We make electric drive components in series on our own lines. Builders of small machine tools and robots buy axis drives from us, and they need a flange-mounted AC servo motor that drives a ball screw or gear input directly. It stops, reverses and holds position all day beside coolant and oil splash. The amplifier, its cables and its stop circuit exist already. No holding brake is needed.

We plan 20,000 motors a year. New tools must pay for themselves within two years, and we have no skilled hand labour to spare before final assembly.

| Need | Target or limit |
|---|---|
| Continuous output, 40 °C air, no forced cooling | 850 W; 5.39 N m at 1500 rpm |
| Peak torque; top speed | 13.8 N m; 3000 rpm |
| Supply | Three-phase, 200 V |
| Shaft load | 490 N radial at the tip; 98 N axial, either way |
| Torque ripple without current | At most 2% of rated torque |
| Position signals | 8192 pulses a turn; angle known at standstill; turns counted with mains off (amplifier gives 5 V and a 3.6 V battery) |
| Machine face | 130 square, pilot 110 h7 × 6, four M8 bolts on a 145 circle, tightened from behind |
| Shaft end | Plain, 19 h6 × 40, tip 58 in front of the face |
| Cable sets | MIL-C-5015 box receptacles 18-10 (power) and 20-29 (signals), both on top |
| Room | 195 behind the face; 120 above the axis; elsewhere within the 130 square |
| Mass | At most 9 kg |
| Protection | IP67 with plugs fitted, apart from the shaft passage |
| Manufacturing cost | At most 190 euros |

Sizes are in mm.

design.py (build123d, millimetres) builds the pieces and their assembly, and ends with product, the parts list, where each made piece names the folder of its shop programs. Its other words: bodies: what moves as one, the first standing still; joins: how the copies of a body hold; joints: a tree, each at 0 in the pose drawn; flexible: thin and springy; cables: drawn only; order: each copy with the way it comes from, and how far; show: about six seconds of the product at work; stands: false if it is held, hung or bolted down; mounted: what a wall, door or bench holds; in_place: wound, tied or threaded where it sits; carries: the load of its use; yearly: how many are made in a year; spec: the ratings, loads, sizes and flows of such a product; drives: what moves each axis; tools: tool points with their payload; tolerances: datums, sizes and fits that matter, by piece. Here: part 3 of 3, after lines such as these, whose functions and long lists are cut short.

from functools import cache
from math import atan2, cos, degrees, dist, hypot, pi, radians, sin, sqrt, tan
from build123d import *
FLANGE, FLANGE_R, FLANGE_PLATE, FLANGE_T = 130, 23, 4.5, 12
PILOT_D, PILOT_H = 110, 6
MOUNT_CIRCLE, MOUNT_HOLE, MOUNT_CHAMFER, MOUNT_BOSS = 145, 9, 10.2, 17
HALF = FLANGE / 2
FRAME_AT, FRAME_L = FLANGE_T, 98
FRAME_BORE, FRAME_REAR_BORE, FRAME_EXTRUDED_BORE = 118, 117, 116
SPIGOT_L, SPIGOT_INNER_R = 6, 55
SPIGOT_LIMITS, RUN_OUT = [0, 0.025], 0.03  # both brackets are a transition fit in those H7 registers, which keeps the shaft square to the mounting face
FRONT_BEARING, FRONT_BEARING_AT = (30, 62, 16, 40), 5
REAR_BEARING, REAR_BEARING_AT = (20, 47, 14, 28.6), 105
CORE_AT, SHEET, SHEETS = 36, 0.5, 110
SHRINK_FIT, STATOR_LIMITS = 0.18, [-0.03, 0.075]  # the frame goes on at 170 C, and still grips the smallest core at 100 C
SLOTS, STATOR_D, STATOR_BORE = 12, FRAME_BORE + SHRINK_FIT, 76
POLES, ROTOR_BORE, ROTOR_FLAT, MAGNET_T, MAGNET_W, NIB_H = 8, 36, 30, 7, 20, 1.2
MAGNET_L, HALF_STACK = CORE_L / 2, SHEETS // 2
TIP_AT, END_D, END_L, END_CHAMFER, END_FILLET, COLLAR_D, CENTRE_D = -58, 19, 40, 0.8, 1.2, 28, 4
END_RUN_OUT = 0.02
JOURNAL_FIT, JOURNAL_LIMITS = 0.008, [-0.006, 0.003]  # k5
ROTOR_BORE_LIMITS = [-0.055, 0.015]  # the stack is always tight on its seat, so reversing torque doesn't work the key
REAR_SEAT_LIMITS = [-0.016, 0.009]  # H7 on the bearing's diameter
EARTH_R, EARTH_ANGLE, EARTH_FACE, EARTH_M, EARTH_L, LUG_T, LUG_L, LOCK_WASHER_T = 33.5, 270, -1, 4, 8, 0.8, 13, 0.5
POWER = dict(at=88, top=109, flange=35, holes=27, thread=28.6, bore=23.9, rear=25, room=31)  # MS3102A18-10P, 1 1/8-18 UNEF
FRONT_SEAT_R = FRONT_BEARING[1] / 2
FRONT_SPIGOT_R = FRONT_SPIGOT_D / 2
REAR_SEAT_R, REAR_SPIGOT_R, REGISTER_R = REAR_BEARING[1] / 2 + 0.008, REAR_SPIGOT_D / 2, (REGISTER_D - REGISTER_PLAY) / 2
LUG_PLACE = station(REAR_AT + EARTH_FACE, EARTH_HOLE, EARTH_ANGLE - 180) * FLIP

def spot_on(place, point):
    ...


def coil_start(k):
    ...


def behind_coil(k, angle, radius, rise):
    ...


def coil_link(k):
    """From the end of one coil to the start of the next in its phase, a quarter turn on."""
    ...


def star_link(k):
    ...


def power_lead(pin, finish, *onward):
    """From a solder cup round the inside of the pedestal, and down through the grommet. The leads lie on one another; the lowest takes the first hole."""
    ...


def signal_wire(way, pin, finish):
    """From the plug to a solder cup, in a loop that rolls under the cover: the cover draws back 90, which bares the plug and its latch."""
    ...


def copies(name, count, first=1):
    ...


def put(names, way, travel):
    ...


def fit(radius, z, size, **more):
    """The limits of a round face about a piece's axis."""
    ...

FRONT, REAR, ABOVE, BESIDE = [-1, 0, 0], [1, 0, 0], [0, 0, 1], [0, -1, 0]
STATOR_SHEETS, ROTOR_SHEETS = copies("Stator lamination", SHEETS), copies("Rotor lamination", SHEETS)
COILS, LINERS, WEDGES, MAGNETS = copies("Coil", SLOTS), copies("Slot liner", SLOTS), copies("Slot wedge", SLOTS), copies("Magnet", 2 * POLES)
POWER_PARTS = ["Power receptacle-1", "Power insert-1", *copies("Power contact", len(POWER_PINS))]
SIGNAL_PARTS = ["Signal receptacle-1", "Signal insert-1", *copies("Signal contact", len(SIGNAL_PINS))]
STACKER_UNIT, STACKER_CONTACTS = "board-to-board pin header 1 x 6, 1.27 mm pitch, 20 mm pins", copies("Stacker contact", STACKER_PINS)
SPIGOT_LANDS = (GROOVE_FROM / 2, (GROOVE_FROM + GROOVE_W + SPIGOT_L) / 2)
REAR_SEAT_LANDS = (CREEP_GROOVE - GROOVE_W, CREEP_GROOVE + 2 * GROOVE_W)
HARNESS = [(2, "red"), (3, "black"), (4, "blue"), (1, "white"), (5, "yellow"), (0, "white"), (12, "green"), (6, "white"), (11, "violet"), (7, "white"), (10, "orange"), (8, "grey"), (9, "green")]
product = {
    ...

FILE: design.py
    "tolerances": {
        "Front bracket": {"features": [fit(PILOT_D / 2, -PILOT_H / 2, "h7", position=RUN_OUT), fit(FRONT_SEAT_R, FRONT_BEARING_AT, "H7", position=RUN_OUT),
                                       *[fit(FRONT_SPIGOT_R, FLANGE_T + z, SPIGOT_LIMITS, position=RUN_OUT) for z in SPIGOT_LANDS]]},
        "Frame": {"features": [fit(FRAME_BORE / 2, FRAME_L / 2, "H7"), fit(FRONT_SPIGOT_R, SPIGOT_L / 2, "H7", position=RUN_OUT), fit(REAR_SPIGOT_R, FRAME_L - SPIGOT_L / 2, "H7", position=RUN_OUT)]},
        "Rear bracket": {"features": [*[fit(REAR_SEAT_R, z, REAR_SEAT_LIMITS, position=RUN_OUT) for z in REAR_SEAT_LANDS],
                                      *[fit(REAR_SPIGOT_R, -z, SPIGOT_LIMITS, position=RUN_OUT) for z in SPIGOT_LANDS]]},
        "Shaft": {"features": [fit(END_D / 2, END_L / 2, "h6", position=END_RUN_OUT),
                               *[fit((bore + JOURNAL_FIT) / 2, at + width / 2 - TIP_AT, JOURNAL_LIMITS)
                                 for (bore, _, width, _), at in ((FRONT_BEARING, FRONT_BEARING_AT), (REAR_BEARING, REAR_BEARING_AT))]]},
        # Wear of die and punch makes both laminations tighter, so the new tools stand near the loose limit.
        "Stator lamination": {"features": [fit(STATOR_D / 2, SHEET / 2, STATOR_LIMITS)]},
        "Rotor lamination": {"features": [fit(ROTOR_BORE / 2, SHEET / 2, ROTOR_BORE_LIMITS)]},
    },
    "joints": [{"name": "shaft", "type": "hinge", "on": "stator", "moves": "rotor", "at": [0, 0, HALF], "axis": REAR}],
    # With warm magnets, 104 turns a phase give 0.81 N m/A: rated torque at 6.7 A, peak at 17 A. At its top speed of 3000 rpm it induces 150 V.
    "drives": [{"joint": "shaft", "by": ["Coil-1", "Magnet-1"], "rated": 5.39, "peak": 13.8, "speed": 18000, "brake": False}],
    "tools": [{"on": "Shaft-1", "at": [TIP_AT + END_L / 2, 0, HALF], "payload_kg": 50}],
    # Both rails come from the servo amplifier in its cabinet, which also holds the fuses, the overload trip and the stop circuit.
    # Pin D -> earth lug on a bare boss of the rear bracket, with slack to draw the bracket off. The phase leads are spliced to the coils, sleeved and laced with the links
    # before the stator is varnished; splices and lacing aren't drawn
    # The pedestal is earthed through its foot on the frame, and the receptacle's shell through its screws.
    # All four leads pass the grommet and lie coiled in the pedestal: the receptacle lifts clear of it to be soldered or changed, and turns as it goes back.
    # Encoder: 5 V, 0.15 A, and a 3.6 V battery, 10 uA. Thirteen wires from the signal receptacle to the main board:
    # 5 V, 0 V, A, /A, B, /B, C, /C, S, /S, battery, its return, frame ground.
    # A, B and C come from the detector, through the stacker. S sends the count of turns and the shaft's angle, which a sensor reads from the angle magnet
    # at standstill and without a battery; its offset to the rotor's poles is stored at the final test. Two switches beside it count the turns on the battery.
    # There is no brake and no fan. The board's firmware is left out
    "cables": [
        power_lead(0, "red plastic", (102.6, 6, HALF + 48.8), behind_coil(0, -14, 46, 3.8), behind_coil(0, -26, 45.5, 3), coil_start(-1)),
        power_lead(1, "white plastic", (101.4, -5.8, HALF + 49.5), behind_coil(0, 15, 45.5, 2.2), coil_start(1)),
        power_lead(2, "blue plastic", (100.7, -0.2, HALF + 49.2), coil_start(0)),
        power_lead(3, "green plastic", (102.6, 0.8, HALF + 49.3), behind_coil(0, 5, 45.5, 5.4), *[behind_coil(0, angle, 44, 6) for angle in range(16, 131, 19)],
                   spot_on(LUG_PLACE, (0, LUG_L + 4, 2.05)), spot_on(LUG_PLACE, (0, LUG_L, 2.05))),
        *[coil_link(k) for k in range(-1, SLOTS - 4)],
        star_link(SLOTS - 4),
        star_link(SLOTS - 3),
        *[signal_wire(way, pin, colour) for way, (pin, colour) in enumerate(HARNESS)],
    ],
    "order": [
        {"group": "wound stator", "steps": [
            {"put": [STATOR_SHEETS[0]]},
            *[put(sheet, REAR, 5) for sheet in STATOR_SHEETS[1:]],
            put(LINERS, REAR, 60),
            put("End insulator-1", FRONT, 15),
            put("End insulator-2", REAR, 15),
            *[{"put": [coil], "in_place": "wound"} for coil in COILS],
            put(WEDGES, FRONT, 70),
        ]},
        {"group": "rear end", "steps": [
            {"put": ["Rear bracket-1"]},
            put("Rear O-ring-1", FRONT, 10),
            put("Cover O-ring-1", REAR, 12),
            put("Wave washer-1", FRONT, 25),
            put("Bearing O-ring-1", FRONT, 15),
            put("Earth lug-1", FRONT, 15),
            put("Earth washer-1", FRONT, 15),
            put("Earth screw-1", FRONT, 20),
        ]},
        {"group": "bearing cover", "steps": [
            {"put": ["Bearing cover-1"]},
            put("Oil seal-1", FRONT, 12),
            put("Pilot ring-1", REAR, 14),
        ]},
        {"group": "retainer", "steps": [{"put": ["Bearing retainer-1"]}, put(copies("Retainer dowel", 2), FRONT, 15)]},
        {"group": "rotor", "steps": [
            {"put": ["Shaft-1"]},
            put("Balance ring-1", REAR, 100),
            put("Rotor key-1", ABOVE, 30),
            *[put(sheet, REAR, 100) for sheet in ROTOR_SHEETS[:HALF_STACK]],
            put(MAGNETS[:POLES], REAR, 100),
            *[put(sheet, REAR, 70) for sheet in ROTOR_SHEETS[HALF_STACK:]],
            put(MAGNETS[POLES:], REAR, 70),
            put("Balance ring-2", REAR, 45),
            {"put": ["Magnet band-1"], "in_place": "wound"},
            put(["Rear bearing inner ring-1", "Rear bearing outer ring-1"], REAR, 30),
            put("Bellows coupling-1", REAR, 12),
            put("Coupling screw-1", ABOVE, 10),
            put("Coupling screw-2", BESIDE, 10),
            put("@retainer", FRONT, 90),
            put(["Front bearing inner ring-1", "Front bearing outer ring-1"], FRONT, 85),
            put("Shaft circlip-1", FRONT, 70),
            put("Front bracket-1", FRONT, 85),
            put("@bearing cover", FRONT, 70),
            put(copies("Sealing ring", 3), FRONT, 15),
            put(copies("Retainer screw", 3), FRONT, 35),
            put("Front O-ring-1", REAR, 130),
        ]},
        {"group": "stacker", "steps": [{"put": [*STACKER_CONTACTS, "Stacker body-1"]}]},
        {"group": "detector", "steps": [{"put": ["Detector board-1"]}, put("@stacker", REAR, 10)]},

        {"group": "encoder", "steps": [
            {"put": ["Encoder housing-1"]},
            put("Reticle-1", REAR, 10),
            put(["Encoder bearing inner ring-2", "Encoder bearing outer ring-2"], FRONT, 35),
            put("Bearing spacer-1", FRONT, 30),
            put(["Encoder bearing inner ring-1", "Encoder bearing outer ring-1"], FRONT, 30),
            put("Encoder shaft-1", REAR, 30),
            put("Encoder circlip-1", FRONT, 25),
            put("Code disc-1", REAR, 15),
            put("Angle magnet-1", REAR, 10),
            put("Dust ring-1", REAR, 20),
            put("LED-1", REAR, 15),
            put("@detector", FRONT, 50),
            put("Main board-1", REAR, 10),
            put("Board socket-1", REAR, 10),
            put(copies("Board screw", 4), REAR, 30),
            put(copies("Detector screw", 2), FRONT, 40),  # tightened while the signals are read
        ]},
        {"group": "power receptacle", "steps": [{"put": POWER_PARTS}]},
        {"group": "signal receptacle", "steps": [{"put": SIGNAL_PARTS}]},
        {"group": "wired cover", "steps": [
            {"put": ["Encoder cover-1"]},
            put("Signal gasket-1", ABOVE, 10),
            put("@signal receptacle", ABOVE, 25),
            put(copies("Receptacle screw", 4), ABOVE, 35),
        ]},
        {"put": ["Frame-1"]},
        put("@wound stator", FRONT, 100),  # once it is cold, the frame goes back to the lathe for its registers, and is painted
        put("Lead grommet-1", ABOVE, 20),
        put("@rear end", REAR, 20),
        put(copies("Bracket screw", 4, 5), REAR, 25),
        put("Power pedestal-1", ABOVE, 15),
        put("Power gasket-1", ABOVE, 10),
        put("@power receptacle", ABOVE, 25),
        put(copies("Pedestal washer", 4), ABOVE, 25),
        put(copies("Pedestal screw", 4), ABOVE, 55),
        put("@rotor", FRONT, 145),
        put(copies("Bracket screw", 4), FRONT, 30),
        put("@encoder", REAR, 25),
        put(copies("Encoder screw", 2), REAR, 60),
        put("Coupling screw-3", ABOVE, 35),
        put("Coupling screw-4", BESIDE, 35),
        put("Harness plug-1", ABOVE, 15),  # in the open, with the wired cover held behind it
        put("@wired cover", REAR, 65),
        put(copies("Cover screw", 4), REAR, 75),
        put("Label-1", ABOVE, 10),
    ],
    "show": [{"move": {"shaft": 270}, "seconds": 1.2}, {"move": {"shaft": -90}, "seconds": 1.3}, {"move": {"shaft": 1440}, "seconds": 3.5, "steady": True}],
    "stands": False,
    "mounted": ["Front bracket-1"],
    "carries": [{"on": ["Shaft-1"], "newtons": 490}],
    "spec": {
        "size": [233, FLANGE, HALF + POWER["top"]],
        "grams": 8000,
        "mates": [["Front bracket-1", f"PCD {MOUNT_CIRCLE}"]],
        "loads": [{"joint": "shaft", "newton_metres": 13.8}, {"on": "Shaft-1", "newtons": 490, "way": [0, 0, -1], "at": [TIP_AT, 0, HALF]},
                  {"on": "Shaft-1", "newtons": 98, "way": REAR, "at": [TIP_AT, 0, HALF]}],
        "volts": 200,
        "watts": 850,
        "ip": 67,  # with sealed plugs on both receptacles, and apart from the shaft's lip seal
    },
}
